We supply construction sets to a large school-supplies group, which reopens our prices every year.
The next set needs a two-wheeled kit robot with one powered arm that swings a flat hand.

1. Volume is 20,000 a year. This is a cheap product: after safety, cost matters most. Drives, fasteners and cells must be of standard forms that we can put out to quote again each year.
2. Pupils aged ten and up build it, take it apart and reuse the frame pieces with our other sets. These use M3 screws on a 10 mm grid. The set's tools are a cross-head screwdriver and a 5.5 mm spanner.
3. With the arm straight ahead it fits a tray space 340 mm long, 115 mm wide and 125 mm high. With cells it weighs at most 550 g.
4. The hand swings through 180 degrees, from one side to the other, within 1 s. It reaches at least 120 mm ahead of the body.
5. It sweeps aside a 50 g block, 25 to 80 mm tall, on a table with friction up to 0.5. It also carries 20 g hung at its tip.
6. It drives at 0.25 m/s or more on tables and hard floors, steers both ways, and climbs a 1 in 12 ramp.
7. It runs at 6 V on the AA cells that schools stock, and one set of cells lasts a 45-minute lesson.
8. It obeys our present eight-key infrared handset (38 kHz, 16 selectable channels), so that several robots can share a room. It can also give an audible signal.
9. Cells and their contacts are shut in behind a cover that needs a tool. A cell put in backwards, or a plug pushed on turned round, does no damage.

# The design

**What the hand and wheels must do**

A 50 g block at friction 0.5 resists with 0.05 × 9.81 × 0.5 = 0.25 N. The hand must meet it low down, yet reach 80 mm up. I allow 0.7 N of drag on the level. The ramp adds about 0.5 × 9.81 / 12 = 0.4 N, so the wheels must push with 1.1 N. For being set down hard I take four times half the robot's weight, about 10 N, on each wheel.

**Swinging about an upright axis**

An arm hinged on a level axis could lift, but it would hold its own weight all the time and would not sweep a table. About an upright shaft, gravity asks no torque. A standard 40 × 20 mm hobby servo does this: 180 degrees, 0.33 N m at stall, about 0.12 N m for long. The fingertips are 164 mm from its shaft, so the block needs 0.25 × 0.164 = 0.041 N m.

Free speed is 300 degrees a second, or 0.6 s for the full swing. Even with 60 g all at the tip (0.0016 kg m²), 0.12 N m reaches that speed in 0.07 s.

The servo's flange holes, 50 × 9 mm and 4.2 mm wide, go over posts at 50 × 10 mm, which suits the kit's grid.

**A flat hand from flat strips**

Six equal eight-hole strips make the inner arm, the outer arm and four fingers. A five-hole strip is the thumb and a 78 × 18 mm palm joins them. The inner strip lies flat on the horn. Two steel angles hang the outer strip upright beside it, 11 mm lower at its hole line. The fingers then cover heights from 17 to 85 mm above the floor, with 12 mm gaps.

A stalled servo presses with 0.33 / 0.164 = 2.0 N at the tip. The outer strip bends most at its second angle, 94 mm from the tip: 189 N mm on 2.05 mm³ beside a hole gives 92 MPa. Glass-epoxy takes several times that.

**Wheels, and a nut for a third foot**

Four wheels would scrub in turns, and a castor adds pieces. Two driven wheels and a steel dome nut 85 mm ahead of the axle make three feet.

The gearmotors come in a servo-sized case: 120 rpm free, 0.14 N m at stall, 0.05 N m for long. On 54 mm tyres that is π × 0.054 × 2 = 0.34 m/s. The 0.7 N of drag costs 0.7 × 27 / 2 = 9.5 N mm per wheel, 7% of stall, which leaves about 0.32 m/s. The ramp needs 15 N mm per wheel.

The gearmotors lie back to back with 10 mm between them for their leads. Each drops into a notched steel bracket that also lies under two of the deck's posts. The 10 N landing bends it beside the ear holes to 10 × 16.9 / 1.83 = 92 MPa, under the sheet's 140 MPa yield.

**Finding room for four cells**

Four AA cells give 6 V. They do not fit under the plate (8.4 mm off the floor), between the gearmotors (10 mm) or under the servo (8.5 mm). On the deck they would cover the ports and raise the weight. So they go behind the plate.

Four in a flat row would need a case about 61 mm deep. A wedge, with three cells on a slope and one beneath, needs 43 mm, and its tail grounds only at 9 degrees of pitch. A square block would be some 11 mm shorter still. The wedge gains only a slightly lower weight for that length.

**Materials and processes at 20,000 a year**

- Flat frames are 1.6 mm FR4, drilled and routed from panels, with no mould or die. The base plate weighs about 24 g; in 1 mm steel it would weigh 65 g. One thickness serves every frame and board.
- Brackets are 1 mm DC01 steel from progressive dies. They need a 0.5 mm inside bend radius and holes clear of the bend.
- All ten posts are one turned brass piece, 35 mm long.
- Wheels, cell holder and lid are moulded ABS, and the horn is PA6. Drafts and even walls follow. The tyres are pressed natural rubber.
- Drives, M3 hardware, connectors, contacts and cells are bought.

**Boards, leads and pupils' mistakes**

The controller is the rear deck, 9 mm above the gearmotors. A small motor driver plugs into it; each row of its pins lacks a different pin, so it goes on one way only. Its bridges bear 1.5 A peak against 0.8 A of motor stall. The infrared receiver stands one storey up, with its four-way channel switch, and carries the buzzer board.

Three signal leads, two motor leads and one battery lead loop freely from the controller. None runs along the moving arm.

Ports have plus in the middle, so a turned plug never reverses a device's supply; a turned motor plug reverses its wheel. The battery plug is polarised. In the holder, shoulders stand about 0.5 mm higher than each stud, so only a cell's nub touches it.

With all drives at their long-term current the robot draws 3 × 0.29 + 0.1 ≈ 1 A. The main resettable fuse holds 1.5 A. Like the controller's chips and the buzzer's sounder, it is not drawn.

**Order of building**

Inserts, contacts and soldered parts are fitted before packing. The pupil bolts skid, brackets and gearmotors to the plate, slides in the holder's tongue from behind and screws it from below. Posts, servo, controller, driver, leads and receiver follow. The arm is built apart and pressed on the centred servo, then come the wheels, cells and lid. Two screws open the lid; one frees the arm or a wheel.

**Check against the brief**

1. Cost: not costed; that needs quotes. Drives, fasteners and cells are of standard forms.
2. Grid: met, M3 holes 10 mm apart. Tools: screws and nuts suit them, but nuts 10 mm apart leave only about 4.5 mm for a spanner's jaw, and the gearmotors' nuts, 8 mm apart, only about 2.5 mm, which is to be tested; if the jaws are thicker, the bracket must hold those nuts. The posts are 5 mm across flats and are held in the fingers.
3. Size: met, 306 × 102 × 118 mm; the thumb's tip is the highest point. Mass: met on estimate, about 480 g, to be weighed.
4. Swing: met, 180 degrees in about 0.75 s including starting and stopping. Reach: met, 145 mm ahead of the plate.
5. Sweep: the servo meets it. Whether the robot stands still is to be tested. With the arm ahead, 0.25 N acts 244 mm from the axle and asks 0.25 × 244 / 92.8 = 0.66 N of each tyre, or 18 N mm at each gearmotor, and the bridges, which short the motors, brake them only as they turn. If the robot creeps, they need a holding brake. Carrying 20 g: the strips bear it, at 0.08 × 9.81 × 164 / 2.05 = 63 MPa even with 60 g more at the tip, which is over the arm's own weight; the servo's shaft bearing is to be tested.
6. Speed: met on paper at 6 V, 0.32 m/s; it falls to 0.25 m/s at (0.25 / 0.34 + 0.07) × 6 = 4.8 V. Steering: met, each gearmotor has its own reversing bridge. Ramp: drive and tail meet it; the hand does if the arm sags under 4 mm. The slope has risen 13 mm under the fingertips when the skid reaches its foot, so a hand hung 5 mm lower, with its fingertips 12 mm up, would strike it. At 17 mm they clear the slope by 17 − 13 = 4 mm with the arm straight ahead, and by 7.5 mm with it turned 45 degrees aside, less the arm's own sag, which is to be worked out and tested; too much calls for shorter arm brackets. The lowest finger, 17 to 25 mm up, still meets a 25 mm block, though a narrow block tips sooner than with a lower hand.
7. Supply: met, 6 V. Lesson length: to be tested, with the voltage left at its end; under 4.8 V, faster gearmotors are needed.
8. Handset: a 38 kHz receiver and 16 switch settings are provided; decoding, range and sound are to be tested.
9. Cover and reversed cells: met. Turned plugs: met for battery and motors; a turned three-pin plug swaps signal and minus, so the device's current returns through the signal pin. A resistor in each signal line must limit it, which is to be tested.

Weak spots that stay open:

- A full 2 N push would need 5.3 N at each tyre, so the robot turns first. If a pupil holds it and the lowest finger stalls, the outer arm bracket bears 2.0 × 134 / 40 = 6.7 N and a twist of 2.0 × 30 = 60 N mm. Its bend then reaches (6.7 × 11.5 + 60) / 1.33 = 103 MPa. Soft sheet yields from about 140 MPa, so a harder blow may leave a small set; a thicker bracket is to be worked out.
- The skid's dome has a 2.6 mm radius, so it cannot slide up the edge of a 3 mm mat. The buyer is yet to say if mats are used; they need a larger skid.
- The receiver is held only near its rear corners and should not be leaned on. It needs a support nearer its front.
- A two-pin motor plug can be pushed onto two pins of a port; the same resistors must guard that case, which needs a test.

design.py (build123d, millimetres) builds the pieces and their assembly, and ends with product, the parts list, where each made piece names the folder of its shop programs. Its other words: bodies: what moves as one, the first standing still; joins: how the copies of a body hold; joints: a tree, each at 0 in the pose drawn; rolls: how it runs on the floor; cables: drawn only; order: each copy with the way it comes from, and how far; show: about six seconds of the product at work; set: formed after fitting; along: threaded on before the wire is fixed; yearly: how many are made in a year; spec: the ratings, loads, sizes and flows of such a product; drives: what moves each axis; tools: tool points with their payload. Part 1 of 2:

FILE: design.py
"""Two-wheeled kit robot that swings a flat hand on one servo. It drives toward -x; its left side is -y."""
import math

from build123d import *


# ---- Kit grid, glass-epoxy frames and fasteners
GRID, MARGIN, BOLT_HOLE, BOARD_T = 10, 4, 3.2, 1.6
BASE_ROWS, BASE_COLUMNS, PLATE_R, STRIP_R = 12, 8, 2.5, 0.6
LONG_STRIP, SHORT_STRIP = 8, 5
M3, M3_PITCH, M3_CORE = 3, 0.5, 2.5
HEAD_D, HEAD_H, SCREW_L = 6.9, 1.9, 6  # JIS B1111 truss head
HUB_SCREW_L, HUB_HEAD_D, HUB_HEAD_H, HUB_WASHER_T = 10, 4.8, 2.2, 0.6
NUT_AF, NUT_H, DOME_NUT_H = 5.5, 2.4, 6
INSERT_D, INSERT_L = 4, 4
BREAK_OFF_W, BREAK_OFF_DEPTH, ROUTER_R = 5.5, 0.8, 0.5  # the recess in a board's edge where it hung in its panel
POST_AF, POST_L, STUD_L, RELIEF_D, RELIEF_W = 5, 35, 4.5, 2.3, 1
POST_THREAD_L, POST_DRILL_L = 6, 8
SHEET_T, BEND_R, CORNER_R = 1, 0.5, 0.8
ANGLE_REACH, ANGLE_DROP = 5.5, 12  # from the arm bracket's outer corner to the hole in each leg; the drop lets the fingertips clear a ramp
BRACKET_H, BRACKET_REACH, EAR_SCREWS = 25, 5, 8

# ---- Servo and gearmotors, bought, in the standard 40 x 20 servo size: z = 0 under the flanges, the output on the z axis
CASE_L, CASE_W, CASE_X, TOP_Z, BOSS_D, BOSS_Z, DRAFT = 40, 20, 10, 10, 13, 12, 0.5
SERVO_FOOT_Z, SERVO_R, SERVO_SEAMS, SEAM_W = -26.5, 1, (-3, -23), 0.25
RIDGE_W, RIDGE_L, RIDGE_Z, PANEL_L, PANEL_W, PANEL_X, PANEL_DEPTH = 12, 28.6, 11.2, 19, 8.6, 17, 0.25
FLANGE_L, FLANGE_W, FLANGE_T, FLANGE_R = 57, 18, 2, 4
FLANGE_HOLE, FLANGE_SPAN, FLANGE_PAIR = 4.2, 50, 9
GEARMOTOR_FOOT_Z, GEARMOTOR_R, GEARMOTOR_SEAMS = -25, 1.6, (-21.5,)
TIE_SPAN, TIE_PAIR, TIE_HEAD_D, TIE_HEAD_H = 33, 13, 3.2, 1.3  # the four screws that close a case
LEAD_H, GROMMET_SIZE, LEAD_DEPTH = 5.5, (2, 7, 5), 3
SHAFT_D, SHAFT_Z, RUNNING_PLAY, HUB_PILOT, PILOT_L, LEAD_IN = 6, 3, 0.06, 2.4, 10, 0.3
SPLINE_TEETH, SPLINE_D, SPLINE_ROOT, SPLINE_L, SPLINE_TOP_Z = 24, 5.9, 5.4, 2.5, 14.7
HUB_Z = SPLINE_TOP_Z - SPLINE_L
# At 6 V: stall torque in N m and free speed in degrees a second; the share of the stall that is borne for long; the stall current
SERVO_STALL, SERVO_SPEED, GEARMOTOR_STALL, GEARMOTOR_SPEED, RATED_SHARE, STALL_AMPS = 0.33, 300, 0.14, 720, 0.36, 0.8

# ---- Horn, wheel and tyre; z as on the servo
HORN_W, HORN_HEAD, HORN_REACH, HORN_T, HORN_HUB_D, HORN_TOP_Z = 10, 9.6, 14.5, 1.5, 9, 15.6
TYRE_D, TYRE_W, TYRE_R, TYRE_STRETCH = 54, 9.2, 1.6, 1.2
RIM_D, RIM_T, RIM_Z, RIM_W = 44, 1.7, 11.8, 8.7
KEY_W, KEY_DEPTH = 3.2, 0.7  # the groove in the rim and the rib in the tyre
SPOKES, SPOKE_W, SPOKE_T, SPOKE_RISE, GROOVE_W, GROOVE_DEPTH = 8, 8.2, 3.6, 0.7, 2.3, 1.8
SPOKE_HOLE_R, SLOT_L, WHEEL_HUB_D, RECESS_D, RECESS_Z = 9.8, 6, 10.4, 7.4, 16

# ---- Cell holder and its lid, for four IEC LR6 cells (13.5 to 14.5 x 49.2 to 50.5, nub 5.5 x 1)
CELL_D, CELL_L, BAY_D, BAY_L, WALL, SLOPE = 14.3, 50.3, 14.6, 54.4, 1.5, 30
INSIDE_R, OUTSIDE_R = WALL / 2, 1.5 * WALL  # where two walls meet
EYELET_D, EYELET_HEAD_D, EYELET_HEAD_H, STUD_H, SEAT_D = 2.2, 3.4, 0.5, 1, 8.6
NUB_GAP, SHOULDER_W, SHOULDER_H, SHOULDER_RISE = 6.1, 1.4, 1.7, 4
POCKET_DEPTH, LID_PLAY, FLAP_PLAY, LID_BOSS_D, LID_BOSS_L, LID_SCREW_Z, LID_HOLE_L = 2, 0.1, 0.3, 7.2, 6.4, -4.2, 5.2
CRADLE_T, CRADLE_YS, CRADLE_LAND, CRADLE_TOP = 1.1, (8.6, 20), 3, 1.5
GRIP_X, GRIP_W, GRIP_PITCH, GRIP_H = -5.2, 1, 2.2, 4
SIGN_L, SIGN_W, SIGN_DEPTH, SIGN_Y = 4, 1, 0.3, 14
TONGUE_W, TONGUE_T, GUSSET_H, NUT_POCKET_AF = 20, 1.6, 9, 5.7
UNDER_TONGUE_R = 0.4  # all that the base plate's edge leaves room for

# ---- Boards and their plugs; places are (x, y, turn) on each board, from its middle
CONTROLLER_SIZE, RECEIVER_SIZE, BUZZER_SIZE, DRIVER_SIZE = (58, 78), (48, 78), (22, 21), (24, 14)
PITCH, PIN_W, PIN_HOLE, HEADER_H, PIN_L, TAIL_L, PLUG_L, SOCKET_H = 2.54, 0.64, 1, 2.5, 6, 3, 14, 8.5
ANGLED_REACH, WIRE_D, WIRE_PITCH, LINK_D = 1.5, 1.2, 1.27, 0.8
KK_PITCH, KK_PIN_W, KK_HOLE, KK_PIN_L, KK_BASE, KK_OFFSET = 3.96, 1.14, 1.7, 11.4, (7.8, 9, 3.3), 0.6  # Molex KK 396 header
KK_WALL, KK_PLUG = (4, 1.5, 11), (7.8, 7.4, 16)
DIP_SIZE, DIP_WAYS, DIP_ROWS, DIP_HOLE, SLIDER_W = (11.7, 6.7, 4.5), 4, 7.62, 0.8, 1.3
PORTS = [(15.8, -9.3 + PITCH * k, 0) for k in range(6)]
MOTOR_PORTS, BATTERY_PORT = [(17.8, -26.6, 0), (17.8, 10, 0)], (16.5, 18.5, 0)
SO8_BODY, SO8_SPAN, SO8_STANDOFF, SO8_LEG = (3.9, 4.9, 1.4), 6, 0.15, (0.4, 0.2)  # JEDEC MS-012
DRIVER_AT, DRIVER_ROWS, BRIDGES = (1, -22.5), [(2.3, -5.08, 0), (2.3, 5.08, 0)], [(0.8, 0, 90), (8.2, 0, 90)]
DRIVER_PINS, OUTPUT_KEY, INPUT_KEY = 6, 2, 3  # each row lacks another pin, so the driver fits neither turned round nor a row off
RECEIVER_PORT, EYE_AT, EYE_LEGS, EYE_SIZE = (5.1, -25, 0), (-5, 2.8), 5.3, (7, 6.5, 3.6)
CHANNEL_AT, RECEIVER_BREAKS, BUZZER_BREAKS = (-8.5, -25, 0), [("front", 26), ("front", -29), ("right", -12)], [("front", 0)]
BUZZER_PORT, BUZZER_BOLTS = (-0.2, 6.3, 0), [(-7, -GRID / 2), (-7, GRID / 2)]

# ---- Layout and pose
BASE_Z = NUT_H + DOME_NUT_H
BASE_TOP = BASE_Z + BOARD_T
SERVO_X, AXLE_X, AXLE_Z, DRIVE_Y = -40, 40, TYRE_D / 2, 30
SKID_X = -45  # a nut and a dome nut under the front
DECK_X, RECEIVER_X, BUZZER_X, DECK_POST_Y, UPPER_POST = 30, -10, 17, 15, (5, 35)
DECK_Z = BASE_TOP + SHEET_T + POST_L
RECEIVER_Z = DECK_Z + BOARD_T + POST_L
HOLDER_X = 68.3  # behind the deck, where its tail stands out well past the wheels
HOLDER_BOLT_XS = (45, 55)
HOLDER_Z = BASE_Z + WALL + BAY_D / 2  # its floor lies level with the base plate's underside
ARM_ANGLE, THUMB_ANGLE, WHEEL_ANGLE, SWING = 42.5, 32, 18, 90
BRACKETS_AT, OUTER_STRIP_AT, PALM_AT = (30, 70), 30, 95
THUMB_ROW, FINGER_ROWS, WRIST_ROW = 0, (1, 3, 5, 7), 4

UP = (Align.CENTER, Align.CENTER, Align.MIN)
DOWN = (Align.CENTER, Align.CENTER, Align.MAX)
AHEAD = (Align.MIN, Align.CENTER, Align.CENTER)
SUB = Mode.SUBTRACT


def level(z):
    return Plane.XY.offset(z)


def row(count, pitch=GRID):
    return [(k - (count - 1) / 2) * pitch for k in range(count)]


def span(holes):
    return (holes - 1) * GRID + 2 * MARGIN


def border(size):
    """The row of holes round a kit board, at half the grid."""
    xs, ys = (row(round((side - 2 * MARGIN) / (GRID / 2)) + 1, GRID / 2) for side in size)
    return [(x, y) for x in xs for y in ys if x in (xs[0], xs[-1]) or y in (ys[0], ys[-1])]


def pin_row(count, key=None):
    """A row of pins along X; the pin whose number is the key is left out."""
    return [(x, 0) for n, x in enumerate(row(count, PITCH), 1) if n != key]


def pins_of(place, count, across=False, key=None):
    x, y, _ = place
    return [(x, y + s) if across else (x + s, y) for s, _ in pin_row(count, key)]


def angled_pins(place):
    x, y, _ = place
    return [(x + u, y + v) for u in row(2, PITCH) for v in row(3, PITCH)]


DRIVER_SOCKETS = [(DRIVER_AT[0] + x, DRIVER_AT[1] + y, turn) for x, y, turn in DRIVER_ROWS]
EYE_PORT = (EYE_AT[0] - EYE_LEGS, EYE_AT[1], 0)

# Each flat piece: outline, corner radius, bolt holes.
FRAMES = {
    "base": ((span(BASE_ROWS), span(BASE_COLUMNS)), PLATE_R, [(x, y) for x in [*row(BASE_ROWS), 0] for y in [*row(BASE_COLUMNS), 0]]),
    "long strip": ((span(LONG_STRIP), span(1)), STRIP_R, [(x, 0) for x in row(LONG_STRIP)]),
    "short strip": ((span(SHORT_STRIP), span(1)), STRIP_R, [(x, 0) for x in row(SHORT_STRIP)]),
    "palm": ((span(2), span(LONG_STRIP)), STRIP_R, [(x, y) for x in row(3, GRID / 2) for y in [*row(LONG_STRIP), 0]]),
    "controller": (CONTROLLER_SIZE, PLATE_R, border(CONTROLLER_SIZE)),
    "receiver": (RECEIVER_SIZE, PLATE_R, border(RECEIVER_SIZE)),
    "buzzer": (BUZZER_SIZE, PLATE_R, BUZZER_BOLTS),
    "driver": (DRIVER_SIZE, STRIP_R, []),
}
BREAK_OFFS = {"receiver": RECEIVER_BREAKS, "buzzer": BUZZER_BREAKS}


# ======== Frames and boards
def frame_outline(name):
    (w, h), radius, _ = FRAMES[name]
    with BuildSketch() as outline:
        RectangleRounded(w, h, radius)
        for edge, along in BREAK_OFFS.get(name, []):
            with Locations(Location((-w / 2, along), 90) if edge == "front" else Location((along, h / 2))):
                RectangleRounded(BREAK_OFF_W, 2 * BREAK_OFF_DEPTH, ROUTER_R, mode=SUB)
    return outline.sketch


def laminate(name, pin_holes=(), other_holes=((), 0)):
    with BuildPart() as plate:
        with BuildSketch():
            add(frame_outline(name))
            for places, d in ((FRAMES[name][2], BOLT_HOLE), (pin_holes, PIN_HOLE), other_holes):
                if places:
                    with Locations(*places):
                        Circle(d / 2, mode=SUB)
        extrude(amount=BOARD_T)
    return plate.part


def make_base_plate():
    return laminate("base")


def make_long_strip():
    return laminate("long strip")


def make_short_strip():
    return laminate("short strip")


def make_palm():
    return laminate("palm")


def make_controller_board():
    headers = [(p, 3) for p in PORTS[:3]] + [(p, 2) for p in MOTOR_PORTS] + [(p, DRIVER_PINS) for p in DRIVER_SOCKETS]
    battery = [(BATTERY_PORT[0] + x, BATTERY_PORT[1]) for x in row(2, KK_PITCH)]
    return laminate("controller", [pin for place, count in headers for pin in pins_of(place, count)], (battery, KK_HOLE))


def make_receiver_board():
    switch = [(x, y + v) for x, y in pins_of(CHANNEL_AT, DIP_WAYS) for v in row(2, DIP_ROWS)]
    return laminate("receiver", angled_pins(RECEIVER_PORT) + pins_of(EYE_PORT, 3, True), (switch, DIP_HOLE))


def make_buzzer_board():
    return laminate("buzzer", angled_pins(BUZZER_PORT))


def make_driver_board():
    return laminate("driver", [pin for place, key in zip(DRIVER_ROWS, (OUTPUT_KEY, INPUT_KEY)) for pin in pins_of(place, DRIVER_PINS, key=key)])


# ======== Posts and brackets
def make_post():
    with BuildPart() as post:
        with BuildSketch():
            RegularPolygon(POST_AF / 2, 6, major_radius=False)
        extrude(amount=POST_L)
        with BuildSketch(Plane.XZ):
            neck, tip = POST_L + RELIEF_W, POST_L + STUD_L
            Polygon((0, POST_L), (RELIEF_D / 2, POST_L), (RELIEF_D / 2, neck), (M3 / 2, neck), (M3 / 2, tip - 0.4), (M3 / 2 - 0.4, tip), (0, tip), align=None)
        revolve()
        with BuildSketch(Plane.XZ):
            point = POST_DRILL_L + M3_CORE / 2 / math.tan(math.radians(59))
            Polygon((0, 0), (M3 / 2, 0), (M3 / 2, POST_THREAD_L), (M3_CORE / 2, POST_THREAD_L), (M3_CORE / 2, POST_DRILL_L), (0, point), align=None)
        revolve(mode=SUB)
    return post.part


def angle_section(width, foot, upright):
    """An angle along X, its outer corner on the X axis: the foot lies along +Y, the upright along +Z."""
    with BuildPart() as angle:
        with BuildSketch(Plane.YZ) as section:
            Polygon((0, 0), (foot, 0), (foot, SHEET_T), (SHEET_T, SHEET_T), (SHEET_T, upright), (0, upright), align=None)
            for corner, radius in ((0, BEND_R + SHEET_T), (SHEET_T, BEND_R)):
                fillet(section.vertices().sort_by_distance((corner, corner, 0))[0], radius)
        extrude(amount=width / 2, both=True)
        fillet(angle.edges().filter_by(Axis.Y).group_by(Axis.Z)[-1], CORNER_R)
    return angle.part


# Each bracket: width, foot, upright, holes in the foot (x, y), holes in the upright (x, z).
ARM_BRACKET = (span(1), ANGLE_REACH + MARGIN, ANGLE_DROP + MARGIN, [(0, ANGLE_REACH)], [(0, ANGLE_DROP)])
MOTOR_BRACKET = (span(6), BRACKET_REACH + GRID + MARGIN, BRACKET_H,
                 [(x, BRACKET_REACH + y) for x in row(6) for y in (0, GRID)],
                 [(x, AXLE_Z - BASE_TOP + z) for x in row(2, FLANGE_SPAN) for z in row(2, EAR_SCREWS)])
CRADLE_W, CRADLE_Z = CASE_L + 0.6, AXLE_Z - BASE_TOP - CASE_W / 2 - 0.3


def bracket(width, foot, upright, foot_holes, upright_holes):
    with BuildPart() as angle:
        add(angle_section(width, foot, upright))
        for plane, holes in ((Plane.XY, foot_holes), (Plane.XZ, upright_holes)):
            with BuildSketch(plane):
                with Locations(*holes):
                    Circle(BOLT_HOLE / 2)
            extrude(amount=SHEET_T, both=True, mode=SUB)
    return angle.part


def make_arm_bracket():
    return bracket(*ARM_BRACKET)


def make_motor_bracket():
    with BuildPart() as frame:
        add(bracket(*MOTOR_BRACKET))
        with BuildSketch(Plane.XZ):  # the cradle that the gearmotor drops into
            with Locations((0, CRADLE_Z + BRACKET_H / 2)):
                RectangleRounded(CRADLE_W, BRACKET_H, CORNER_R)
        extrude(amount=SHEET_T, both=True, mode=SUB)
    return frame.part


# ======== Servo and gearmotors: each is bought whole, with its lead and plug fitted; the servo has 1 degree of backlash at most
def drive_case(foot_z, radius, seams, flange_hole, flange_pair, wires):
    with BuildPart() as case:
        with Locations((CASE_X, 0, foot_z)):
            Box(CASE_L, CASE_W, TOP_Z - foot_z, align=UP)
        fillet(case.edges(), radius)
        for z in seams:
            with BuildSketch(level(z)):
                with Locations((CASE_X, 0)):
                    Rectangle(CASE_L + 1, CASE_W + 1)
                    RectangleRounded(CASE_L - 2 * SEAM_W, CASE_W - 2 * SEAM_W, radius - SEAM_W, mode=SUB)
            extrude(amount=SEAM_W / 2, both=True, mode=SUB)
        with BuildSketch():
            with Locations((CASE_X, 0)):
                RectangleRounded(FLANGE_L, FLANGE_W, FLANGE_R)
                with GridLocations(FLANGE_SPAN, flange_pair, 2, 2):
                    Circle(flange_hole / 2, mode=SUB)
        extrude(amount=FLANGE_T)
        with Locations((0, 0, TOP_Z)):
            Cylinder(BOSS_D / 2, BOSS_Z - TOP_Z, align=UP)
        fillet(case.edges().group_by(Axis.Z)[-1], 0.6)
        with Locations((0, 0, SHAFT_Z - 0.1)):
            Cylinder((SHAFT_D + RUNNING_PLAY) / 2, BOSS_Z, align=UP, mode=SUB)
        # The grommet that grips the lead
        with Locations((CASE_X - CASE_L / 2 - GROMMET_SIZE[0], 0, foot_z + LEAD_H)):
            Box(GROMMET_SIZE[0] + SEAM_W, *GROMMET_SIZE[1:], align=AHEAD)
            Box(LEAD_DEPTH, wires * WIRE_PITCH, WIRE_D, align=AHEAD, mode=SUB)
        # The sunk heads of the case screws
        with Locations(*[(CASE_X + x, y, foot_z) for x in row(2, TIE_SPAN) for y in row(2, TIE_PAIR)]):
            Cylinder(TIE_HEAD_D / 2 + 0.2, TIE_HEAD_H, align=UP, mode=SUB)
            Cone(TIE_HEAD_D / 2 - 0.3, TIE_HEAD_D / 2, TIE_HEAD_H, align=UP)
            for turn in (0, 90):
                Box(TIE_HEAD_D / 2, 0.4, TIE_HEAD_H / 2, rotation=(0, 0, turn), align=UP, mode=SUB)
    return case.part


def make_servo():
    with BuildPart() as servo:
        add(drive_case(SERVO_FOOT_Z, SERVO_R, SERVO_SEAMS, FLANGE_HOLE, FLANGE_PAIR, 3))
        # Raised ridge with its sunk panel
        with BuildSketch(level(TOP_Z)):
            with Locations((RIDGE_L / 2, 0)):
                RectangleRounded(RIDGE_L, RIDGE_W, 0.8)
        extrude(amount=RIDGE_Z - TOP_Z, taper=10)
        with Locations((PANEL_X, 0, RIDGE_Z)):
            Box(PANEL_L, PANEL_W, PANEL_DEPTH, align=DOWN, mode=SUB)
        with Locations((0, 0, TOP_Z)):
            Cylinder((SHAFT_D + RUNNING_PLAY) / 2, BOSS_Z, align=UP, mode=SUB)
    return servo.part


def make_gearmotor():
    return drive_case(GEARMOTOR_FOOT_Z, GEARMOTOR_R, GEARMOTOR_SEAMS, BOLT_HOLE, EAR_SCREWS, 2)


def spline(z, play=0.0):
    """The 6 mm, 24-tooth servo spline."""
    corners = [((SPLINE_ROOT if k % 2 else SPLINE_D) / 2 + play, math.pi * k / SPLINE_TEETH) for k in range(2 * SPLINE_TEETH)]
    with BuildSketch(level(z)) as outline:
        Polygon(*[(r * math.cos(a), r * math.sin(a)) for r, a in corners], align=None)
    return outline.sketch


def make_output():
    """The shaft of the servo or of a gearmotor, with the pilot hole for its hub screw."""
    with BuildPart() as output:
        with Locations((0, 0, SHAFT_Z)):
            Cylinder(SHAFT_D / 2, HUB_Z - SHAFT_Z, align=UP)
        extrude(spline(HUB_Z), amount=SPLINE_L)
        with BuildSketch(Plane.XZ):
            edge = SPLINE_D / 2 - LEAD_IN
            Polygon((edge, SPLINE_TOP_Z), (edge + 1, SPLINE_TOP_Z - 1), (edge + 1, SPLINE_TOP_Z), align=None)
        revolve(mode=SUB)
        with Locations((0, 0, SPLINE_TOP_Z)):
            Cylinder(HUB_PILOT / 2, PILOT_L, align=DOWN, mode=SUB)
    return output.part


# ======== Horn, wheel, tyre
def make_horn():
    with BuildPart() as horn:
        with BuildSketch(level(HORN_TOP_Z - HORN_T)):
            with Locations(((HORN_REACH - HORN_HEAD / 2) / 2, 0)):
                RectangleRounded(HORN_REACH + HORN_HEAD / 2, HORN_W, 0.6)
        extrude(amount=HORN_T)
        with BuildSketch(level(HORN_TOP_Z)):  # the channel that keys the strip
            RectangleRounded(HORN_HEAD, HORN_W, 0.6)
            with Locations((-MARGIN - 0.1, 0)):
                Rectangle(HORN_HEAD, span(1) + 0.1, align=(Align.MIN, Align.CENTER), mode=SUB)
        extrude(amount=BOARD_T)
        with Locations((0, 0, HUB_Z)):
            Cylinder(HORN_HUB_D / 2, HORN_TOP_Z - HORN_T - HUB_Z, align=UP)
        extrude(spline(HUB_Z, 0.02), amount=SPLINE_L, mode=SUB)
        with Locations((0, 0, HORN_TOP_Z), (GRID, 0, HORN_TOP_Z)):
            Cylinder(BOLT_HOLE / 2, HORN_T, align=DOWN, mode=SUB)
    return horn.part


RIM_TOP = RIM_Z + RIM_W
FACE_Z = RIM_TOP + SPOKE_RISE
WEB_Z = FACE_Z - SPOKE_T
KEY_Z = RIM_Z + RIM_W / 2


def tyre_seat(r):
    low, high = KEY_Z - KEY_W / 2, KEY_Z + KEY_W / 2
    return [(r, RIM_Z), (r, low), (r - KEY_DEPTH, low + KEY_DEPTH / 2), (r - KEY_DEPTH, high - KEY_DEPTH / 2), (r, high), (r, RIM_TOP)]


def make_wheel():
    outer, inner, hub = RIM_D / 2, RIM_D / 2 - RIM_T, WHEEL_HUB_D / 2
    with BuildPart() as wheel:
        with BuildSketch(Plane.XZ):
            Polygon((BOLT_HOLE / 2, HUB_Z), (hub - 0.1, HUB_Z), (hub, WEB_Z), (inner, WEB_Z), (inner + 0.1, RIM_Z), *tyre_seat(outer),
                    (inner, RIM_TOP), (inner - 1.8, FACE_Z), (RECESS_D / 2 + 0.1, FACE_Z), (RECESS_D / 2, RECESS_Z), (BOLT_HOLE / 2, RECESS_Z), align=None)
        revolve()
        with BuildSketch(level(FACE_Z)) as windows:
            Circle(inner - 0.2)
            with PolarLocations(0, SPOKES // 2, angular_range=180):
                Rectangle(RIM_D, SPOKE_W, mode=SUB)
            fillet(windows.vertices(), 0.6)
        extrude(amount=-SPOKE_T - 0.2, taper=1, mode=SUB)
        # Each spoke is split by a groove, and pierced by a bolt hole and a slot
        with BuildSketch(level(FACE_Z)):
            with PolarLocations(inner / 2, SPOKES):
                Rectangle(inner - 0.6, GROOVE_W)
        extrude(amount=-GROOVE_DEPTH, taper=2, mode=SUB)
        with BuildSketch(level(FACE_Z)):
            with PolarLocations(SPOKE_HOLE_R, SPOKES):
                Circle(BOLT_HOLE / 2)
        extrude(amount=-SPOKE_T - 0.2, taper=1, mode=SUB)
        with BuildSketch(level(FACE_Z - GROOVE_DEPTH)):
            with PolarLocations(SPOKE_HOLE_R - 0.3, SPOKES):
                SlotOverall(SLOT_L, GROOVE_W - 0.3)
        extrude(amount=GROOVE_DEPTH - SPOKE_T - 0.2, taper=2, mode=SUB)
        extrude(spline(HUB_Z, 0.02), amount=SPLINE_L, mode=SUB)
    return wheel.part


def make_tyre():
    bore, outer, top = (RIM_D - TYRE_STRETCH) / 2, TYRE_D / 2, RIM_Z + TYRE_W
    with BuildPart() as tyre:
        with BuildSketch(Plane.XZ) as section:
            Polygon((outer, RIM_Z), (outer, top), (bore + 1.2, top), *tyre_seat(bore)[::-1], align=None)
            fillet(section.vertices().group_by(Axis.X)[-1], TYRE_R)
        revolve()
    return tyre.part


# ======== Cell holder: a closed wedge with three cells in a sloping row and the fourth under them
# Its origin is the middle of the lower front cell. The cells are listed as they lie in series, each with the way along Y that its nub points.
BAY_R, STEP_X, STEP_Z = BAY_D / 2, BAY_D * math.cos(math.radians(SLOPE)), BAY_D * math.sin(math.radians(SLOPE))
CELL_PLACES, CELL_WAYS = [(0, 0), (STEP_X, STEP_Z), (0, 2 * STEP_Z), (2 * STEP_X, 0)], [-1, 1, -1, 1]
LEAN = math.tan(math.radians(DRAFT))
FLOOR_Z, RIM_TOP_Z = -BAY_R, 2 * STEP_Z + BAY_R
FRONT_LEAN = (RIM_TOP_Z - FLOOR_Z) * LEAN
FRONT_X, TAIL_X = -BAY_R - WALL - FRONT_LEAN, 2 * STEP_X + BAY_R
END_Y = BAY_L / 2 + WALL
POCKET_Y = END_Y + POCKET_DEPTH
FLAP_Y = POCKET_Y + FLAP_PLAY
TONGUE_Z = BASE_TOP - HOLDER_Z


def wedge(reach, foot_x, top_x, foot_r=0, pointed=False):
    """The outline that stands off the cells' axes by reach. Its front runs from foot_x up to top_x; its tail is round, or runs out to a point."""
    half, top = math.tan(math.radians(SLOPE / 2)), 2 * STEP_Z + reach
    foot, tail, shoulder = (foot_x, -reach), (2 * STEP_X + reach / half, -reach), (reach * half, top)
    with BuildSketch() as outline:
        Polygon(foot, tail, shoulder, (top_x, top), align=None)
        for corner, radius in ((foot, foot_r), (tail, 0 if pointed else reach), (shoulder, reach)):
            if radius:
                fillet(outline.vertices().sort_by_distance(corner)[0], radius)
    return outline.sketch


def holder_room():
    return wedge(BAY_R, -BAY_R, -BAY_R - FRONT_LEAN, INSIDE_R)


def above_rim():
    """What lies above the holder's front wall and above the middle of its rear cell."""
    far = 4 * BAY_D
    with BuildSketch() as region:
        Polygon((-far, RIM_TOP_Z), (0, RIM_TOP_Z), (0, 0), (far, 0), (far, far), (-far, far), align=None)
    return region.sketch


def between_end_plates():
    with BuildPart() as region:
        with BuildSketch(level(-BAY_D)):
            Rectangle(8 * BAY_D, BAY_L - 2 * BAY_D * LEAN)
        extrude(amount=3 * BAY_D, taper=-DRAFT)
    return region.part


def make_cell_holder():
    bolts = [(x - HOLDER_X, y) for x in HOLDER_BOLT_XS for y in row(2)]
    tongue_x = bolts[0][0] - GRID / 2
    with BuildPart() as holder:
        # Front wall, floor and tail. They run on past the end plates, round the pockets for the eyelets and their wires
        with BuildSketch(Plane.XZ):
            add(wedge(BAY_R + WALL, FRONT_X, FRONT_X + FRONT_LEAN * 1.2, OUTSIDE_R))
            add([holder_room(), above_rim()], mode=SUB)
        extrude(amount=POCKET_Y, both=True)
        with BuildPart():  # end plates, drafted on the inside and rounded into front wall, floor and tail
            with BuildSketch(Plane.XZ):
                add(holder_room())
            extrude(amount=END_Y, both=True)
            with BuildPart(mode=SUB) as room:
                with BuildSketch(Plane.XZ) as trough:
                    Polygon((-BAY_R, FLOOR_Z), (TAIL_X, FLOOR_Z), (TAIL_X, RIM_TOP_Z), (-BAY_R - FRONT_LEAN, RIM_TOP_Z), align=None)
                    fillet(trough.vertices().sort_by_distance((TAIL_X, FLOOR_Z))[0], BAY_R)
                extrude(amount=END_Y, both=True)
                add(between_end_plates(), mode=Mode.INTERSECT)
                tail_seams = room.edges().filter_by(Axis.Y).filter_by_position(Axis.X, 0, 2 * TAIL_X)
                fillet(room.edges() - room.edges().group_by(Axis.Z)[-1] - tail_seams, INSIDE_R)
            with BuildPart(mode=SUB):  # the radii end at the rim
                with BuildSketch(Plane.XZ):
                    add(above_rim())
                extrude(amount=END_Y, both=True)
                add(between_end_plates(), mode=Mode.INTERSECT)
        # Cradles
        for x0, x1, top in ((-BAY_R - WALL / 2, -CRADLE_LAND, -CRADLE_LAND), (CRADLE_LAND, 2 * STEP_X - CRADLE_LAND, CRADLE_TOP)):
            with BuildPart():
                with BuildSketch(level(FLOOR_Z)):
                    with Locations(*[((x0 + x1) / 2, side * y) for y in CRADLE_YS for side in (-1, 1)]):
                        Rectangle(x1 - x0, CRADLE_T)
                extrude(amount=top - FLOOR_Z, taper=DRAFT)
                with BuildSketch(Plane.XZ):
                    with Locations(*CELL_PLACES):
                        Circle(BAY_R)
                        Trapezoid(BAY_D, BAY_R, 91, align=(Align.CENTER, Align.MIN))
                extrude(amount=BAY_L, both=True, mode=SUB)
        # Seats that make all bays equally long, and beside each stud two shoulders that stand over it: only a cell's nub gets between them
        for side in (-1, 1):
            with Locations(*[Location((x, side * BAY_L / 2, z), (-side * (90 + DRAFT), 0, 0)) for x, z in CELL_PLACES if z]):
                Cylinder(SEAT_D / 2, WALL / 2, align=UP)
        for (x, z), way in zip(CELL_PLACES[1:], CELL_WAYS[1:]):
            with BuildSketch(level(FLOOR_Z)):
                with Locations(*[(x + u, way * (BAY_L / 2 - SHOULDER_H / 2 + WALL / 4)) for u in row(2, NUB_GAP + SHOULDER_W)]):
                    Rectangle(SHOULDER_W, SHOULDER_H + WALL / 2)
            extrude(amount=z + SHOULDER_RISE - FLOOR_Z, taper=DRAFT)
        # Plus and minus, sunk in the floor beside the front and the rear cells
        for x, way in ((STEP_X / 2, CELL_WAYS[0]), (3 * STEP_X / 2, CELL_WAYS[-1])):
            with BuildSketch(level(FLOOR_Z)):
                with Locations((x, SIGN_Y), (x, -SIGN_Y)):
                    Rectangle(SIGN_L, SIGN_W)
                with Locations((x, way * SIGN_Y)):
                    Rectangle(SIGN_W, SIGN_L)
            extrude(amount=-SIGN_DEPTH, mode=SUB)
        # Bosses for the inserts of the lid's screws
        for side in (-1, 1):
            with BuildPart():
                with BuildSketch(Plane.XZ.offset(side * FLAP_Y)):
                    with Locations((STEP_X, LID_SCREW_Z)):
                        Circle(LID_BOSS_D / 2)
                    with Locations((STEP_X, FLOOR_Z - WALL)):
                        Trapezoid(LID_BOSS_D + 0.3, LID_SCREW_Z - FLOOR_Z + WALL, 89, align=(Align.CENTER, Align.MIN))
                extrude(amount=-side * (LID_BOSS_L + WALL))
                with BuildSketch(level(-BAY_D)):
                    Rectangle(8 * BAY_D, 2 * (FLAP_Y - LID_BOSS_L - BAY_D * LEAN))
                extrude(amount=3 * BAY_D, taper=-DRAFT, mode=SUB)
            with BuildSketch(Plane.XZ.offset(side * FLAP_Y)):
                with Locations((STEP_X, LID_SCREW_Z)):
                    Circle(INSERT_D / 2)
            extrude(amount=-side * LID_HOLE_L, mode=SUB)
        # The comb in the right pocket, whose two slits pinch the wires of the lead
        with BuildSketch(Plane.XZ.offset(-END_Y)):
            with Locations((GRIP_X, RIM_TOP_Z - GRIP_H / 2)):
                Rectangle(2 * GRIP_PITCH + GRIP_W, GRIP_H)
                with GridLocations(GRIP_PITCH, 1, 2, 1):
                    Rectangle(GRIP_W, GRIP_H, mode=SUB)
        extrude(amount=-POCKET_DEPTH)
        # The corners of front wall and comb are chamfered, to clear the lid's inside radii
        with Locations(*[(0, side * POCKET_Y, RIM_TOP_Z) for side in (-1, 1)]):
            Box(2 * BAY_D, INSIDE_R * math.sqrt(2), INSIDE_R * math.sqrt(2), rotation=(45, 0, 0), mode=SUB)
        # Tongue that is bolted to the base plate, and its two gussets
        with BuildSketch(level(TONGUE_Z)):
            with Locations((tongue_x, 0)):
                RectangleRounded(FRONT_X + WALL - tongue_x, TONGUE_W, CORNER_R, align=(Align.MIN, Align.CENTER))
            with Locations(*bolts):
                Circle(BOLT_HOLE / 2, mode=SUB)
        extrude(amount=TONGUE_T)
        root_x, tip_x, root_z = FRONT_X + WALL / 2, tongue_x + 2 * CORNER_R, TONGUE_Z + TONGUE_T
        for z, radius in ((root_z, INSIDE_R), (TONGUE_Z, UNDER_TONGUE_R)):
            fillet(holder.edges().filter_by(Axis.Y).sort_by_distance((FRONT_X, 0, z))[0], radius)
        with BuildPart():
            with BuildSketch(level(root_z)):
                with Locations(*[(tip_x, y) for y in row(2, 2 * CRADLE_YS[0])]):
                    Rectangle(root_x - tip_x, WALL, align=(Align.MIN, Align.CENTER))
            extrude(amount=GUSSET_H, taper=DRAFT)
            with BuildSketch(Plane.XZ):
                Polygon((tip_x, root_z + 0.5), (FRONT_X, root_z + GUSSET_H), (tip_x, root_z + GUSSET_H), align=None)
            extrude(amount=TONGUE_W, both=True, mode=SUB)
        # Pockets that keep the tongue's nuts from turning
        with BuildSketch(level(root_z)):
            with Locations(*bolts):
                RegularPolygon(NUT_POCKET_AF / 2 + CRADLE_T, 6, major_radius=False)
                RegularPolygon(NUT_POCKET_AF / 2, 6, major_radius=False, mode=SUB)
        extrude(amount=NUT_H, taper=1)
        with BuildSketch(Plane.XZ):
            with Locations(*CELL_PLACES):
                Circle(EYELET_D / 2)
        extrude(amount=BAY_L, both=True, mode=SUB)
    return holder.part


def between_flaps():
    with BuildPart() as region:
        with BuildSketch(level(-BAY_D)):
            Rectangle(8 * BAY_D, 2 * (FLAP_Y + (BAY_D + LID_SCREW_Z) * LEAN))
        extrude(amount=3 * BAY_D, taper=DRAFT)
    return region.part


def roof_edges(body):
    """Where the top and the slope of a wedge meet its two ends."""
    return [edge for edge in body.edges() if abs(edge.center().Y) > END_Y and edge.center().X > -BAY_R and edge.center().Z > 0]


def make_cell_lid():
    """It shuts the cells in. Its flaps close the pockets, so that no metal of the circuit can be touched."""
    outside = (BAY_R + WALL, FRONT_X + 2.2 * FRONT_LEAN, FRONT_X + FRONT_LEAN)
    with BuildPart() as lid:
        with BuildSketch(Plane.XZ):  # the roof is rounded into the flaps, and the radii run out on the tail
            add(wedge(*outside, pointed=True))
        extrude(amount=FLAP_Y + WALL, both=True)
        fillet(roof_edges(lid), OUTSIDE_R)
        with BuildSketch(Plane.XZ):
            add(wedge(*outside))
            with Locations((STEP_X, LID_SCREW_Z)):
                Circle(BOLT_HOLE / 2, mode=SUB)
        extrude(amount=2 * FLAP_Y, both=True, mode=Mode.INTERSECT)
        with BuildPart(mode=SUB) as room:  # the room for the holder, drafted at the flaps
            with BuildSketch(Plane.XZ):
                add(wedge(BAY_R + LID_PLAY, 2 * FRONT_X, 2 * FRONT_X))
            extrude(amount=2 * FLAP_Y, both=True)
            add(between_flaps(), mode=Mode.INTERSECT)
            fillet(roof_edges(room), INSIDE_R)
        add(between_flaps().split(Plane.XY, Keep.BOTTOM), mode=SUB)
        with Locations((GRIP_X + GRIP_PITCH, END_Y + POCKET_DEPTH / 2, RIM_TOP_Z - INSIDE_R)):  # the notch for the lead
            Box(BAY_D, POCKET_DEPTH, 2 * WALL, align=(Align.MAX, Align.CENTER, Align.MIN), mode=SUB)
    return lid.part


# ======== Bought parts
def turned(*profile):
    with BuildPart() as part:
        with BuildSketch(Plane.XZ):
            Polygon(*profile, align=None)
        revolve()
    return part.part


def screw(d, length, head_d, head_h, rim, point):
    """A cross-recessed screw; its head bears on z = 0."""
    with BuildPart() as part:
        with BuildSketch(Plane.XZ):
            with BuildLine():
                Polyline((0, head_h), (0, -length), (d / 2 - min(point, 0.4 * d), -length), (d / 2, point - length), (d / 2, 0), (head_d / 2, 0), (head_d / 2, rim))
                TangentArc((0, head_h), (head_d / 2, rim), tangent=(1, 0))
            make_face()
        revolve()
        with BuildSketch(Plane.XZ, Plane.YZ):
            Polygon((-0.55 * d, head_h), (-0.15 * d, 0.2), (0.15 * d, 0.2), (0.55 * d, head_h), align=None)
        extrude(amount=0.12 * d, both=True, mode=SUB)
    return part.part


def make_screw():
    return screw(M3, SCREW_L, HEAD_D, HEAD_H, 0.4, 0.35)


def make_hub_screw():
    """A pan head on its own washer."""
    with BuildPart() as part:
        add(screw(M3, HUB_SCREW_L, HUB_HEAD_D, HUB_HEAD_H, 1.1, 0.6))
        add(turned((M3 / 2, 0), (HEAD_D / 2, 0), (HEAD_D / 2, 0.4), (HEAD_D / 2 - 0.2, HUB_WASHER_T), (M3 / 2, HUB_WASHER_T)))
    return part.part


def make_insert():
    return turned((M3 / 2, 0), (M3 / 2, -INSERT_L), (INSERT_D / 2, -INSERT_L), (INSERT_D / 2, 0))


def make_nut():
    flat, corner = NUT_AF / 2, NUT_AF / math.sqrt(3) + 0.05
    with BuildPart() as nut:
        with BuildSketch():
            RegularPolygon(flat, 6, major_radius=False)
        extrude(amount=NUT_H)
        add(turned((M3 / 2, 0), (flat - 0.05, 0), (corner, 0.35), (corner, NUT_H - 0.35), (flat - 0.05, NUT_H), (M3 / 2, NUT_H)), mode=Mode.INTERSECT)
    return nut.part


def make_dome_nut():
    radius = 2.6
    with BuildPart() as nut:
        add(make_nut())
        with BuildSketch(Plane.XZ):
            with BuildLine():
                Polyline((0, DOME_NUT_H), (0, 3.6), (M3 / 2, 3.6), (M3 / 2, NUT_H), (radius, NUT_H), (radius, DOME_NUT_H - radius))
                RadiusArc((0, DOME_NUT_H), (radius, DOME_NUT_H - radius), radius)
            make_face()
        revolve()
    return nut.part


def make_cell():
    r, shoulder = CELL_D / 2, CELL_L - 1.2
    return turned((0, 0), (r - 0.4, 0), (r, 0.5), (r, shoulder - 0.5), (r - 0.4, shoulder), (2.55, shoulder), (2.55, CELL_L), (0, CELL_L))


def eyelet():
    """The shank of a battery contact, with its end rolled over the holder's end plate."""
    r, head, tail = EYELET_D / 2 - 0.03, EYELET_HEAD_D / 2, -WALL - EYELET_HEAD_H
    return [(0, tail), (head - 0.3, tail), (head, -WALL), (r, -WALL), (r, 0)]


def make_cell_stud():
    return turned(*eyelet(), (3, 0), (3, 0.4), (2, STUD_H), (0, STUD_H))


def make_cell_spring():
    """A conical spring on its eyelet, 7 long when free."""
    fitted = BAY_L - CELL_L - STUD_H
    return turned(*eyelet(), (4.2, 0), (4.2, 0.5), (2.7, fitted), (2.1, fitted), (3.5, 0.5), (0, 0.5))


def header(count, key=None):
    """A straight 2.54 mm pin header along X, standing on z = 0. A keyed one lacks a pin."""
    with BuildPart() as part:
        Box(count * PITCH, HEADER_H, HEADER_H, align=UP)
        with Locations(*[(x, y, -TAIL_L) for x, y in pin_row(count, key)]):
            Box(PIN_W, PIN_W, TAIL_L + HEADER_H + PIN_L, align=UP)
    return part.part


def socket(count, height, tails=False, key=None):
    """A 2.54 mm socket strip or crimp housing along X, its mouth on z = 0 and its body above. A keyed one has a hole plugged."""
    with BuildPart() as part:
        Box(count * PITCH, HEADER_H, height, align=UP)
        with Locations(*pin_row(count, key)):
            Box(PIN_W - 0.02, PIN_W - 0.02, PIN_L + 0.5, align=UP, mode=SUB)
        with Locations(*[(x, 0, height) for x in row(count, PITCH)]):
            if tails:
                Box(PIN_W, PIN_W, TAIL_L, align=UP)
        if not tails:
            with Locations((0, 0, height)):
                Box(count * PITCH - 0.9, WIRE_D + 0.4, 3, align=DOWN, mode=SUB)
    return part.part


KK_WALL_Y = KK_OFFSET - KK_BASE[1] / 2 + KK_WALL[1] / 2


def make_battery_header():
    """Molex KK 396, two pins. Its wall lets the plug on one way round only"""
    with BuildPart() as part:
        with Locations((0, KK_OFFSET)):
            Box(*KK_BASE, align=UP)
        with Locations((0, KK_WALL_Y)):
            Box(*KK_WALL, align=UP)
        with Locations(*[(x, 0, -TAIL_L) for x in row(2, KK_PITCH)]):
            Box(KK_PIN_W, KK_PIN_W, TAIL_L + KK_BASE[2] + KK_PIN_L, align=UP)
    return part.part


def make_battery_plug():
    """Its ribs straddle the header's wall, and its pitch fits no other header"""
    with BuildPart() as part:
        with Locations((0, KK_OFFSET + (KK_BASE[1] - KK_PLUG[1]) / 2)):
            Box(*KK_PLUG, align=UP)
        with Locations(*[(x, KK_WALL_Y + 0.1) for x in row(2, KK_PLUG[0] - KK_WALL[1])]):
            Box(KK_WALL[1], KK_WALL[1] + 0.2, KK_WALL[2], align=UP)
        with Locations(*[(x, 0) for x in row(2, KK_PITCH)]):
            Box(KK_PIN_W - 0.02, KK_PIN_W - 0.02, KK_PIN_L + 0.5, align=UP, mode=SUB)
        with Locations(*[(x, 0, KK_PLUG[2]) for x in row(2, KK_PITCH)]):
            Box(2 * WIRE_D, 2 * WIRE_D, 3, align=DOWN, mode=SUB)
    return part.part


def bent_leg(height, reach):
    """A leg that rises from a board and turns toward +X."""
    w = PIN_W / 2
    with BuildPart() as leg:
        with BuildSketch(Plane.XZ) as outline:
            Polygon((-w, -TAIL_L), (w, -TAIL_L), (w, height - w), (reach, height - w), (reach, height + w), (-w, height + w), align=None)
            for corner, radius in (((-w, height + w, 0), 0.5 + PIN_W), ((w, height - w, 0), 0.5)):
                fillet(outline.vertices().sort_by_distance(corner)[0], radius)
        extrude(amount=w, both=True)
    return leg.part


# The standard right-angle header with two rows of three pins; its origin lies between the rows of holes.
ANGLED_FACE = PITCH / 2 + ANGLED_REACH + HEADER_H


def angled_pin(tier):
    """Tier 0 is the lower, short pin; tier 1 the upper one, which takes the plug."""
    return bent_leg((tier + 0.5) * PITCH, ANGLED_FACE + (tier - 0.5) * PITCH + PIN_L)


def make_angled_header():
    """The insulator, notched where it can be snapped off its strip."""
    with BuildPart() as part:
        with Locations((ANGLED_FACE - HEADER_H / 2, 0, 0)):
            Box(HEADER_H, 3 * PITCH, 2 * PITCH, align=UP)
        with Locations(*[(ANGLED_FACE, y, PITCH + z) for y in row(3, PITCH) for z in row(2, PITCH)]):
            Box(3 * HEADER_H, PIN_W - 0.02, PIN_W - 0.02, mode=SUB)
        with Locations(*[(ANGLED_FACE - x, y, PITCH) for x in (0, HEADER_H) for y in row(2, PITCH)]):
            Box(0.5, 0.5, 2 * PITCH, rotation=(0, 0, 45), mode=SUB)
    return part.part


def make_channel_switch():
    """A DIP switch with raised sliders."""
    top = DIP_SIZE[2]
    with BuildPart() as switch:
        Box(*DIP_SIZE, align=UP)
        chamfer(switch.edges().group_by(Axis.Z)[-1], 0.2)
        with Locations(*[(x, 0, top) for x in row(DIP_WAYS, PITCH)]):
            Box(SLIDER_W + 0.2, 2 * SLIDER_W + 0.4, 1, mode=SUB)
        with Locations(*[(x, SLIDER_W / 2, top - 0.5) for x in row(DIP_WAYS, PITCH)]):
            Box(SLIDER_W, SLIDER_W, 1.8, align=UP)
        for side in (-1, 1):
            with Locations(*[(x, side * DIP_ROWS / 2, top * 0.7) for x in row(DIP_WAYS, PITCH)]):
                Box(0.55, 0.3, top * 0.7 + TAIL_L, align=DOWN)
                with Locations((0, -side * 0.2)):
                    Box(1.1, 0.7, top / 2, align=DOWN)
    return switch.part


def make_bridge_chip():
    """An SO-8 package, with four gull-wing legs on each side."""
    (w, t), root, toe, height = SO8_LEG, SO8_BODY[0] / 2, SO8_SPAN / 2, SO8_STANDOFF + SO8_BODY[2] / 2
    with BuildPart() as chip:
        with Locations((0, 0, SO8_STANDOFF)):
            Box(*SO8_BODY, align=UP)
        chamfer(chip.edges().group_by(Axis.Z)[-1], t)
        with BuildSketch(*[Plane.XZ.offset(y) for y in row(4, PITCH / 2)]):
            Polygon((root, height), (root + t, height), (root + 2 * t, 0), (toe, 0), (toe, t), (root + 3 * t, t), (root + 2 * t, height + t), (root, height + t), align=None)
            mirror(about=Plane.YZ)
        extrude(amount=w / 2, both=True)
    return chip.part


def make_infrared_eye():
    """The remote-control receiver, lying on its back; its legs stand at the origin."""
    with BuildPart() as eye:
        with Locations((EYE_LEGS, 0, 0)):
            Box(*EYE_SIZE, align=UP)
        chamfer(eye.edges().group_by(Axis.Z)[-1], 0.4)
        with Locations((EYE_LEGS + 0.4, 0, EYE_SIZE[2])):
            Sphere(2.3)
        with Locations(*[(0, y, 0) for y in row(3, PITCH)]):
            add(bent_leg(EYE_SIZE[2] / 2, EYE_LEGS))
    return eye.part


# ======== Where everything stands
FLIP = Rot(180, 0, 0)
SERVO = Pos(SERVO_X, 0, BASE_TOP + POST_L)
LEFT, RIGHT = (Plane((AXLE_X, side * DRIVE_Y, AXLE_Z), x_dir=(-1, 0, 0), z_dir=(0, side, 0)).location for side in (-1, 1))
DRIVES = [SERVO, LEFT, RIGHT]
OUTPUT_JOINTS, OUTPUT_BODIES, OUTPUT_ANGLES = ["arm swing", "left wheel", "right wheel"], ["arm", "left wheel", "right wheel"], [180 - ARM_ANGLE, -WHEEL_ANGLE, WHEEL_ANGLE]
OUTPUTS = [drive * Rot(0, 0, angle) for drive, angle in zip(DRIVES, OUTPUT_ANGLES)]


def on_board(board, place):
    return board * Pos(place[0], place[1], BOARD_T) * Rot(0, 0, place[2])


CONTROLLER, RECEIVER = Pos(DECK_X, 0, DECK_Z), Pos(RECEIVER_X, 0, RECEIVER_Z)
BUZZER = Pos(BUZZER_X, 0, RECEIVER_Z + BOARD_T)
DRIVER = CONTROLLER * Pos(*DRIVER_AT, BOARD_T + SOCKET_H + HEADER_H)
HOLDER = Pos(HOLDER_X, 0, HOLDER_Z)
MOTOR_BRACKETS = [Pos(AXLE_X - CASE_X, side * DRIVE_Y, BASE_TOP) * Rot(0, 0, 90 + 90 * side) for side in (-1, 1)]
SERVO_POSTS = [Pos(SERVO_X + CASE_X + x, y, BASE_TOP) for x in row(2, FLANGE_SPAN) for y in row(2)]
DECK_POSTS = [Pos(DECK_X + x, y, BASE_TOP + SHEET_T) for x in row(2, FLANGE_SPAN) for y in (-DECK_POST_Y, DECK_POST_Y)]
UPPER_POSTS = [Pos(UPPER_POST[0], side * UPPER_POST[1], DECK_Z + BOARD_T) for side in (-1, 1)]
PORT_HEADERS = [on_board(CONTROLLER, p) for p in PORTS[:3]]
MOTOR_HEADERS, BATTERY_HEADER = [on_board(CONTROLLER, p) for p in MOTOR_PORTS], on_board(CONTROLLER, BATTERY_PORT)
OUTPUT_HEADER, INPUT_HEADER = (DRIVER * Pos(x, y, 0) * FLIP for x, y, _ in DRIVER_ROWS)
OUTPUT_SOCKET, INPUT_SOCKET = (on_board(CONTROLLER, p) * Pos(0, 0, SOCKET_H) * FLIP for p in DRIVER_SOCKETS)
ANGLED_HEADERS = [on_board(RECEIVER, RECEIVER_PORT), on_board(BUZZER, BUZZER_PORT)]
PORT_PLUGS = [h * Pos(0, 0, HEADER_H) for h in PORT_HEADERS]
PORT_PLUGS += [h * Plane((ANGLED_FACE, 0, 1.5 * PITCH), x_dir=(0, 1, 0), z_dir=(1, 0, 0)).location for h in ANGLED_HEADERS]
MOTOR_PLUGS, BATTERY_PLUG = [h * Pos(0, 0, HEADER_H) for h in MOTOR_HEADERS], BATTERY_HEADER * Pos(0, 0, KK_BASE[2])

# Each bay has a spring at the cell's foot and a stud at its head.
BAYS = [HOLDER * Pos(x, -way * BAY_L / 2, z) * Rot(-90 * way, 0, 0) for (x, z), way in zip(CELL_PLACES, CELL_WAYS)]
STUDS = [bay * Pos(0, 0, BAY_L) * FLIP for bay in BAYS]
INSERTS = [HOLDER * Pos(STEP_X, side * FLAP_Y, LID_SCREW_Z) * Rot(-90 * side, 0, 0) for side in (-1, 1)]

# The arm: +X runs out to the fingers, +Y is the side that the palm is on.
ARM = OUTPUTS[0]
STRIP_TOP = HORN_TOP_Z + BOARD_T
WRIST_Z = STRIP_TOP + SHEET_T - ANGLE_DROP
HAND = ARM * Pos(0, ANGLE_REACH, WRIST_Z) * Rot(-90, 0, 0)  # +X to the fingertips, +Y down, +Z toward the palm
ARM_BRACKETS = [ARM * Pos(x, ANGLE_REACH, STRIP_TOP + SHEET_T) * FLIP for x in BRACKETS_AT]
KNUCKLE, STRIP_MIDDLE = PALM_AT - GRID / 2, (LONG_STRIP - 1) * GRID / 2
row_y = lambda k: (k - WRIST_ROW) * GRID
LONG_STRIPS = [ARM * Pos(STRIP_MIDDLE, 0, HORN_TOP_Z), HAND * Pos(OUTER_STRIP_AT + STRIP_MIDDLE, 0, 0)]
LONG_STRIPS += [HAND * Pos(KNUCKLE + STRIP_MIDDLE, row_y(k), 0) for k in FINGER_ROWS]
THUMB = HAND * Pos(KNUCKLE, row_y(THUMB_ROW), 0) * Rot(0, 0, -THUMB_ANGLE) * Pos((SHORT_STRIP - 1) * GRID / 2, 0, 0)
PALM = HAND * Pos(PALM_AT, row_y((LONG_STRIP - 1) / 2), BOARD_T)

# M3 screws by the joint that they make: the place of the head, and the grip to the nut (None: it goes into a post or an insert).
under = lambda x, y, z: Pos(x, y, z) * FLIP

BOLTS = {
    "skid": [(Pos(SKID_X, 0, BASE_TOP), BOARD_T)],
    "feet": [(b * under(x, BRACKET_REACH, -BOARD_T), BOARD_T + SHEET_T) for b in MOTOR_BRACKETS for x in row(2, 3 * GRID)],
    "holder": [(under(x, y, BASE_Z), BOARD_T + TONGUE_T) for x in HOLDER_BOLT_XS for y in row(2)],
    **{name: [(insert * Pos(0, 0, WALL), None)] for name, insert in zip(("lid left", "lid right"), INSERTS)},
    **{name: [(drive * Pos(CASE_X + x, y, FLANGE_T), FLANGE_T + SHEET_T) for x in row(2, FLANGE_SPAN) for y in row(2, EAR_SCREWS)]
       for name, drive in (("left", LEFT), ("right", RIGHT))},
    "posts": [(under(p.position.X, p.position.Y, BASE_Z), None) for p in SERVO_POSTS + DECK_POSTS],
    "upper posts": [(p * under(0, 0, -BOARD_T), None) for p in UPPER_POSTS],
    "buzzer": [(BUZZER * under(x, y, -BOARD_T), 2 * BOARD_T) for x, y in BUZZER_BOLTS],
    "horn": [(ARM * under(GRID, 0, HORN_TOP_Z - HORN_T), HORN_T + BOARD_T)],
    "inner strip": [(ARM * under(x, 0, HORN_TOP_Z), BOARD_T + SHEET_T) for x in BRACKETS_AT],
    "outer strip": [(HAND * under(x, 0, -SHEET_T), BOARD_T + SHEET_T) for x in BRACKETS_AT],
    "palm": [(HAND * Pos(x, row_y(k), 2 * BOARD_T), 2 * BOARD_T)
             for k in (THUMB_ROW, *FINGER_ROWS, WRIST_ROW) for x in (KNUCKLE, KNUCKLE + GRID)[:1 if k == THUMB_ROW else 2]],
}
SCREWS = {name: [place for place, _ in bolts] for name, bolts in BOLTS.items()}
NUTS = {name: [place * under(0, 0, -grip) * Rot(0, 0, 90 * (name in ("outer strip", "palm"))) for place, grip in bolts if grip] for name, bolts in BOLTS.items()}
NUTS |= {name: [p * Pos(0, 0, POST_L + grip) for p in posts]
         for name, posts, grip in (("servo", SERVO_POSTS, FLANGE_T), ("deck", DECK_POSTS, BOARD_T), ("receiver", UPPER_POSTS, BOARD_T))}


def each(places, piece):
    return [place * piece for place in places]


if __name__ == "__main__":
    assembly = Compound(children=[
        Pos(0, 0, BASE_Z) * make_base_plate(),  # Base plate-1
        under(SKID_X, 0, DOME_NUT_H) * make_dome_nut(),  # Dome nut-1
        *each(MOTOR_BRACKETS, make_motor_bracket()),  # Motor bracket
        *each(SERVO_POSTS + DECK_POSTS + UPPER_POSTS, make_post()),  # Post
        *each(sum(SCREWS.values(), []), make_screw()),  # Screw
        *each(sum(NUTS.values(), []), make_nut()),  # Nut
        SERVO * make_servo(),  # Servo-1
        ARM * make_output(),  # Servo output-1
        *each(DRIVES[1:], make_gearmotor()),  # Gearmotor
        *each(OUTPUTS[1:], make_output()),  # Gearmotor output
        ARM * make_horn(),  # Horn-1
        *each([ARM * Pos(0, 0, STRIP_TOP)] + [o * Pos(0, 0, RECESS_Z) for o in OUTPUTS[1:]], make_hub_screw()),  # Hub screw
        *each(LONG_STRIPS, make_long_strip()),  # Long strip
        THUMB * make_short_strip(),  # Short strip-1
        PALM * make_palm(),  # Palm-1
        *each(ARM_BRACKETS, make_arm_bracket()),  # Arm bracket
        *each(OUTPUTS[1:], make_wheel()),  # Wheel
        *each(OUTPUTS[1:], make_tyre()),  # Tyre
        CONTROLLER * make_controller_board(),  # Controller board-1
        DRIVER * make_driver_board(),  # Driver board-1
        *each([on_board(DRIVER, p) for p in BRIDGES], make_bridge_chip()),  # Bridge chip
        RECEIVER * make_receiver_board(),  # Receiver board-1
        BUZZER * make_buzzer_board(),  # Buzzer board-1
        on_board(RECEIVER, EYE_PORT) * make_infrared_eye(),  # Infrared eye-1
        on_board(RECEIVER, CHANNEL_AT) * make_channel_switch(),  # Channel switch-1
        *each(PORT_HEADERS, header(3)),  # Port header
        *each(MOTOR_HEADERS, header(2)),  # Motor header
        BATTERY_HEADER * make_battery_header(),  # Battery header-1
        *each(ANGLED_HEADERS, make_angled_header()),  # Angled header
        *each([h * Pos(-PITCH / 2, y, 0) for h in ANGLED_HEADERS for y in row(3, PITCH)], angled_pin(1)),  # Angled pin
        *each([h * Pos(PITCH / 2, y, 0) for h in ANGLED_HEADERS for y in row(3, PITCH)], angled_pin(0)),  # Short angled pin
        OUTPUT_HEADER * header(DRIVER_PINS, OUTPUT_KEY),  # Driver header-1
        INPUT_HEADER * header(DRIVER_PINS, INPUT_KEY),  # Driver input header-1
        OUTPUT_SOCKET * socket(DRIVER_PINS, SOCKET_H, tails=True, key=OUTPUT_KEY),  # Driver socket-1
        INPUT_SOCKET * socket(DRIVER_PINS, SOCKET_H, tails=True, key=INPUT_KEY),  # Driver input socket-1
        *each(PORT_PLUGS, socket(3, PLUG_L)),  # Port plug
        *each(MOTOR_PLUGS, socket(2, PLUG_L)),  # Motor plug
        BATTERY_PLUG * make_battery_plug(),  # Battery plug-1
        HOLDER * make_cell_holder(),  # Cell holder-1
        HOLDER * make_cell_lid(),  # Cell lid-1
        *each(INSERTS, make_insert()),  # Insert
        *each(BAYS, make_cell_spring()),  # Cell spring
        *each(STUDS, make_cell_stud()),  # Cell stud
        *each([bay * Pos(0, 0, BAY_L - STUD_H - CELL_L) for bay in BAYS], make_cell()),  # Cell
    ])


# ======== The product
def copies(piece, *numbers):
    return [f"{piece}-{n}" for n in numbers]


def fasteners(piece, table, *joints):
    names = [name for name, places in table.items() for _ in places]
    return [f"{piece}-{n}" for n, name in enumerate(names, 1) if name in joints]


def at(place, *point):
    return [round(v, 3) for v in (place * Pos(*point)).position]


def way(place, *vector):
    return [round(v, 6) for v in (place * Pos(*vector)).position - place.position]


def put(names, place=Location(), direction=(0, 0, 1), travel=30):
    return {"put": [names] if isinstance(names, str) else names, "from": way(place, *direction), "travel": travel}


def bolt_up(joint, travel=10):
    """The screws of one joint, then their nuts from the other side."""
    steps = [put(fasteners("Screw", SCREWS, joint), SCREWS[joint][0], travel=travel)] if joint in SCREWS else []
    return steps + ([put(fasteners("Nut", NUTS, joint), NUTS[joint][0], travel=6)] if NUTS[joint] else [])


FORWARD, BACK, Z, BELOW = (-1, 0, 0), (1, 0, 0), (0, 0, 1), (0, 0, -1)
CASES, SHAFTS = ["Servo-1", *copies("Gearmotor", 1, 2)], ["Servo output-1", *copies("Gearmotor output", 1, 2)]


def angled_header_of(k):
    pins = range(3 * k + 1, 3 * k + 4)
    return [f"Angled header-{k + 1}", *copies("Angled pin", *pins), *copies("Short angled pin", *pins)]


def fit_contacts():
    return [put(f"{piece}-{n}", place, travel=8) for piece, places in (("Cell spring", BAYS), ("Cell stud", STUDS)) for n, place in enumerate(places, 1)]


def wire(colour, points, start, end, d=WIRE_D):
    """One wire through its points; start and end are the ways it runs at its ends."""
    path = [Vector(p) for p in points]
    ways = [Vector(start), *((b - a).normalized() + (c - b).normalized() for a, b, c in zip(path, path[1:], path[2:])), Vector(end)]
    return {"d": d, "finish": f"{colour} plastic", "through": [["frame", [round(v, 2) for v in p], [round(v, 3) for v in w.normalized()]] for p, w in zip(path, ways)]}
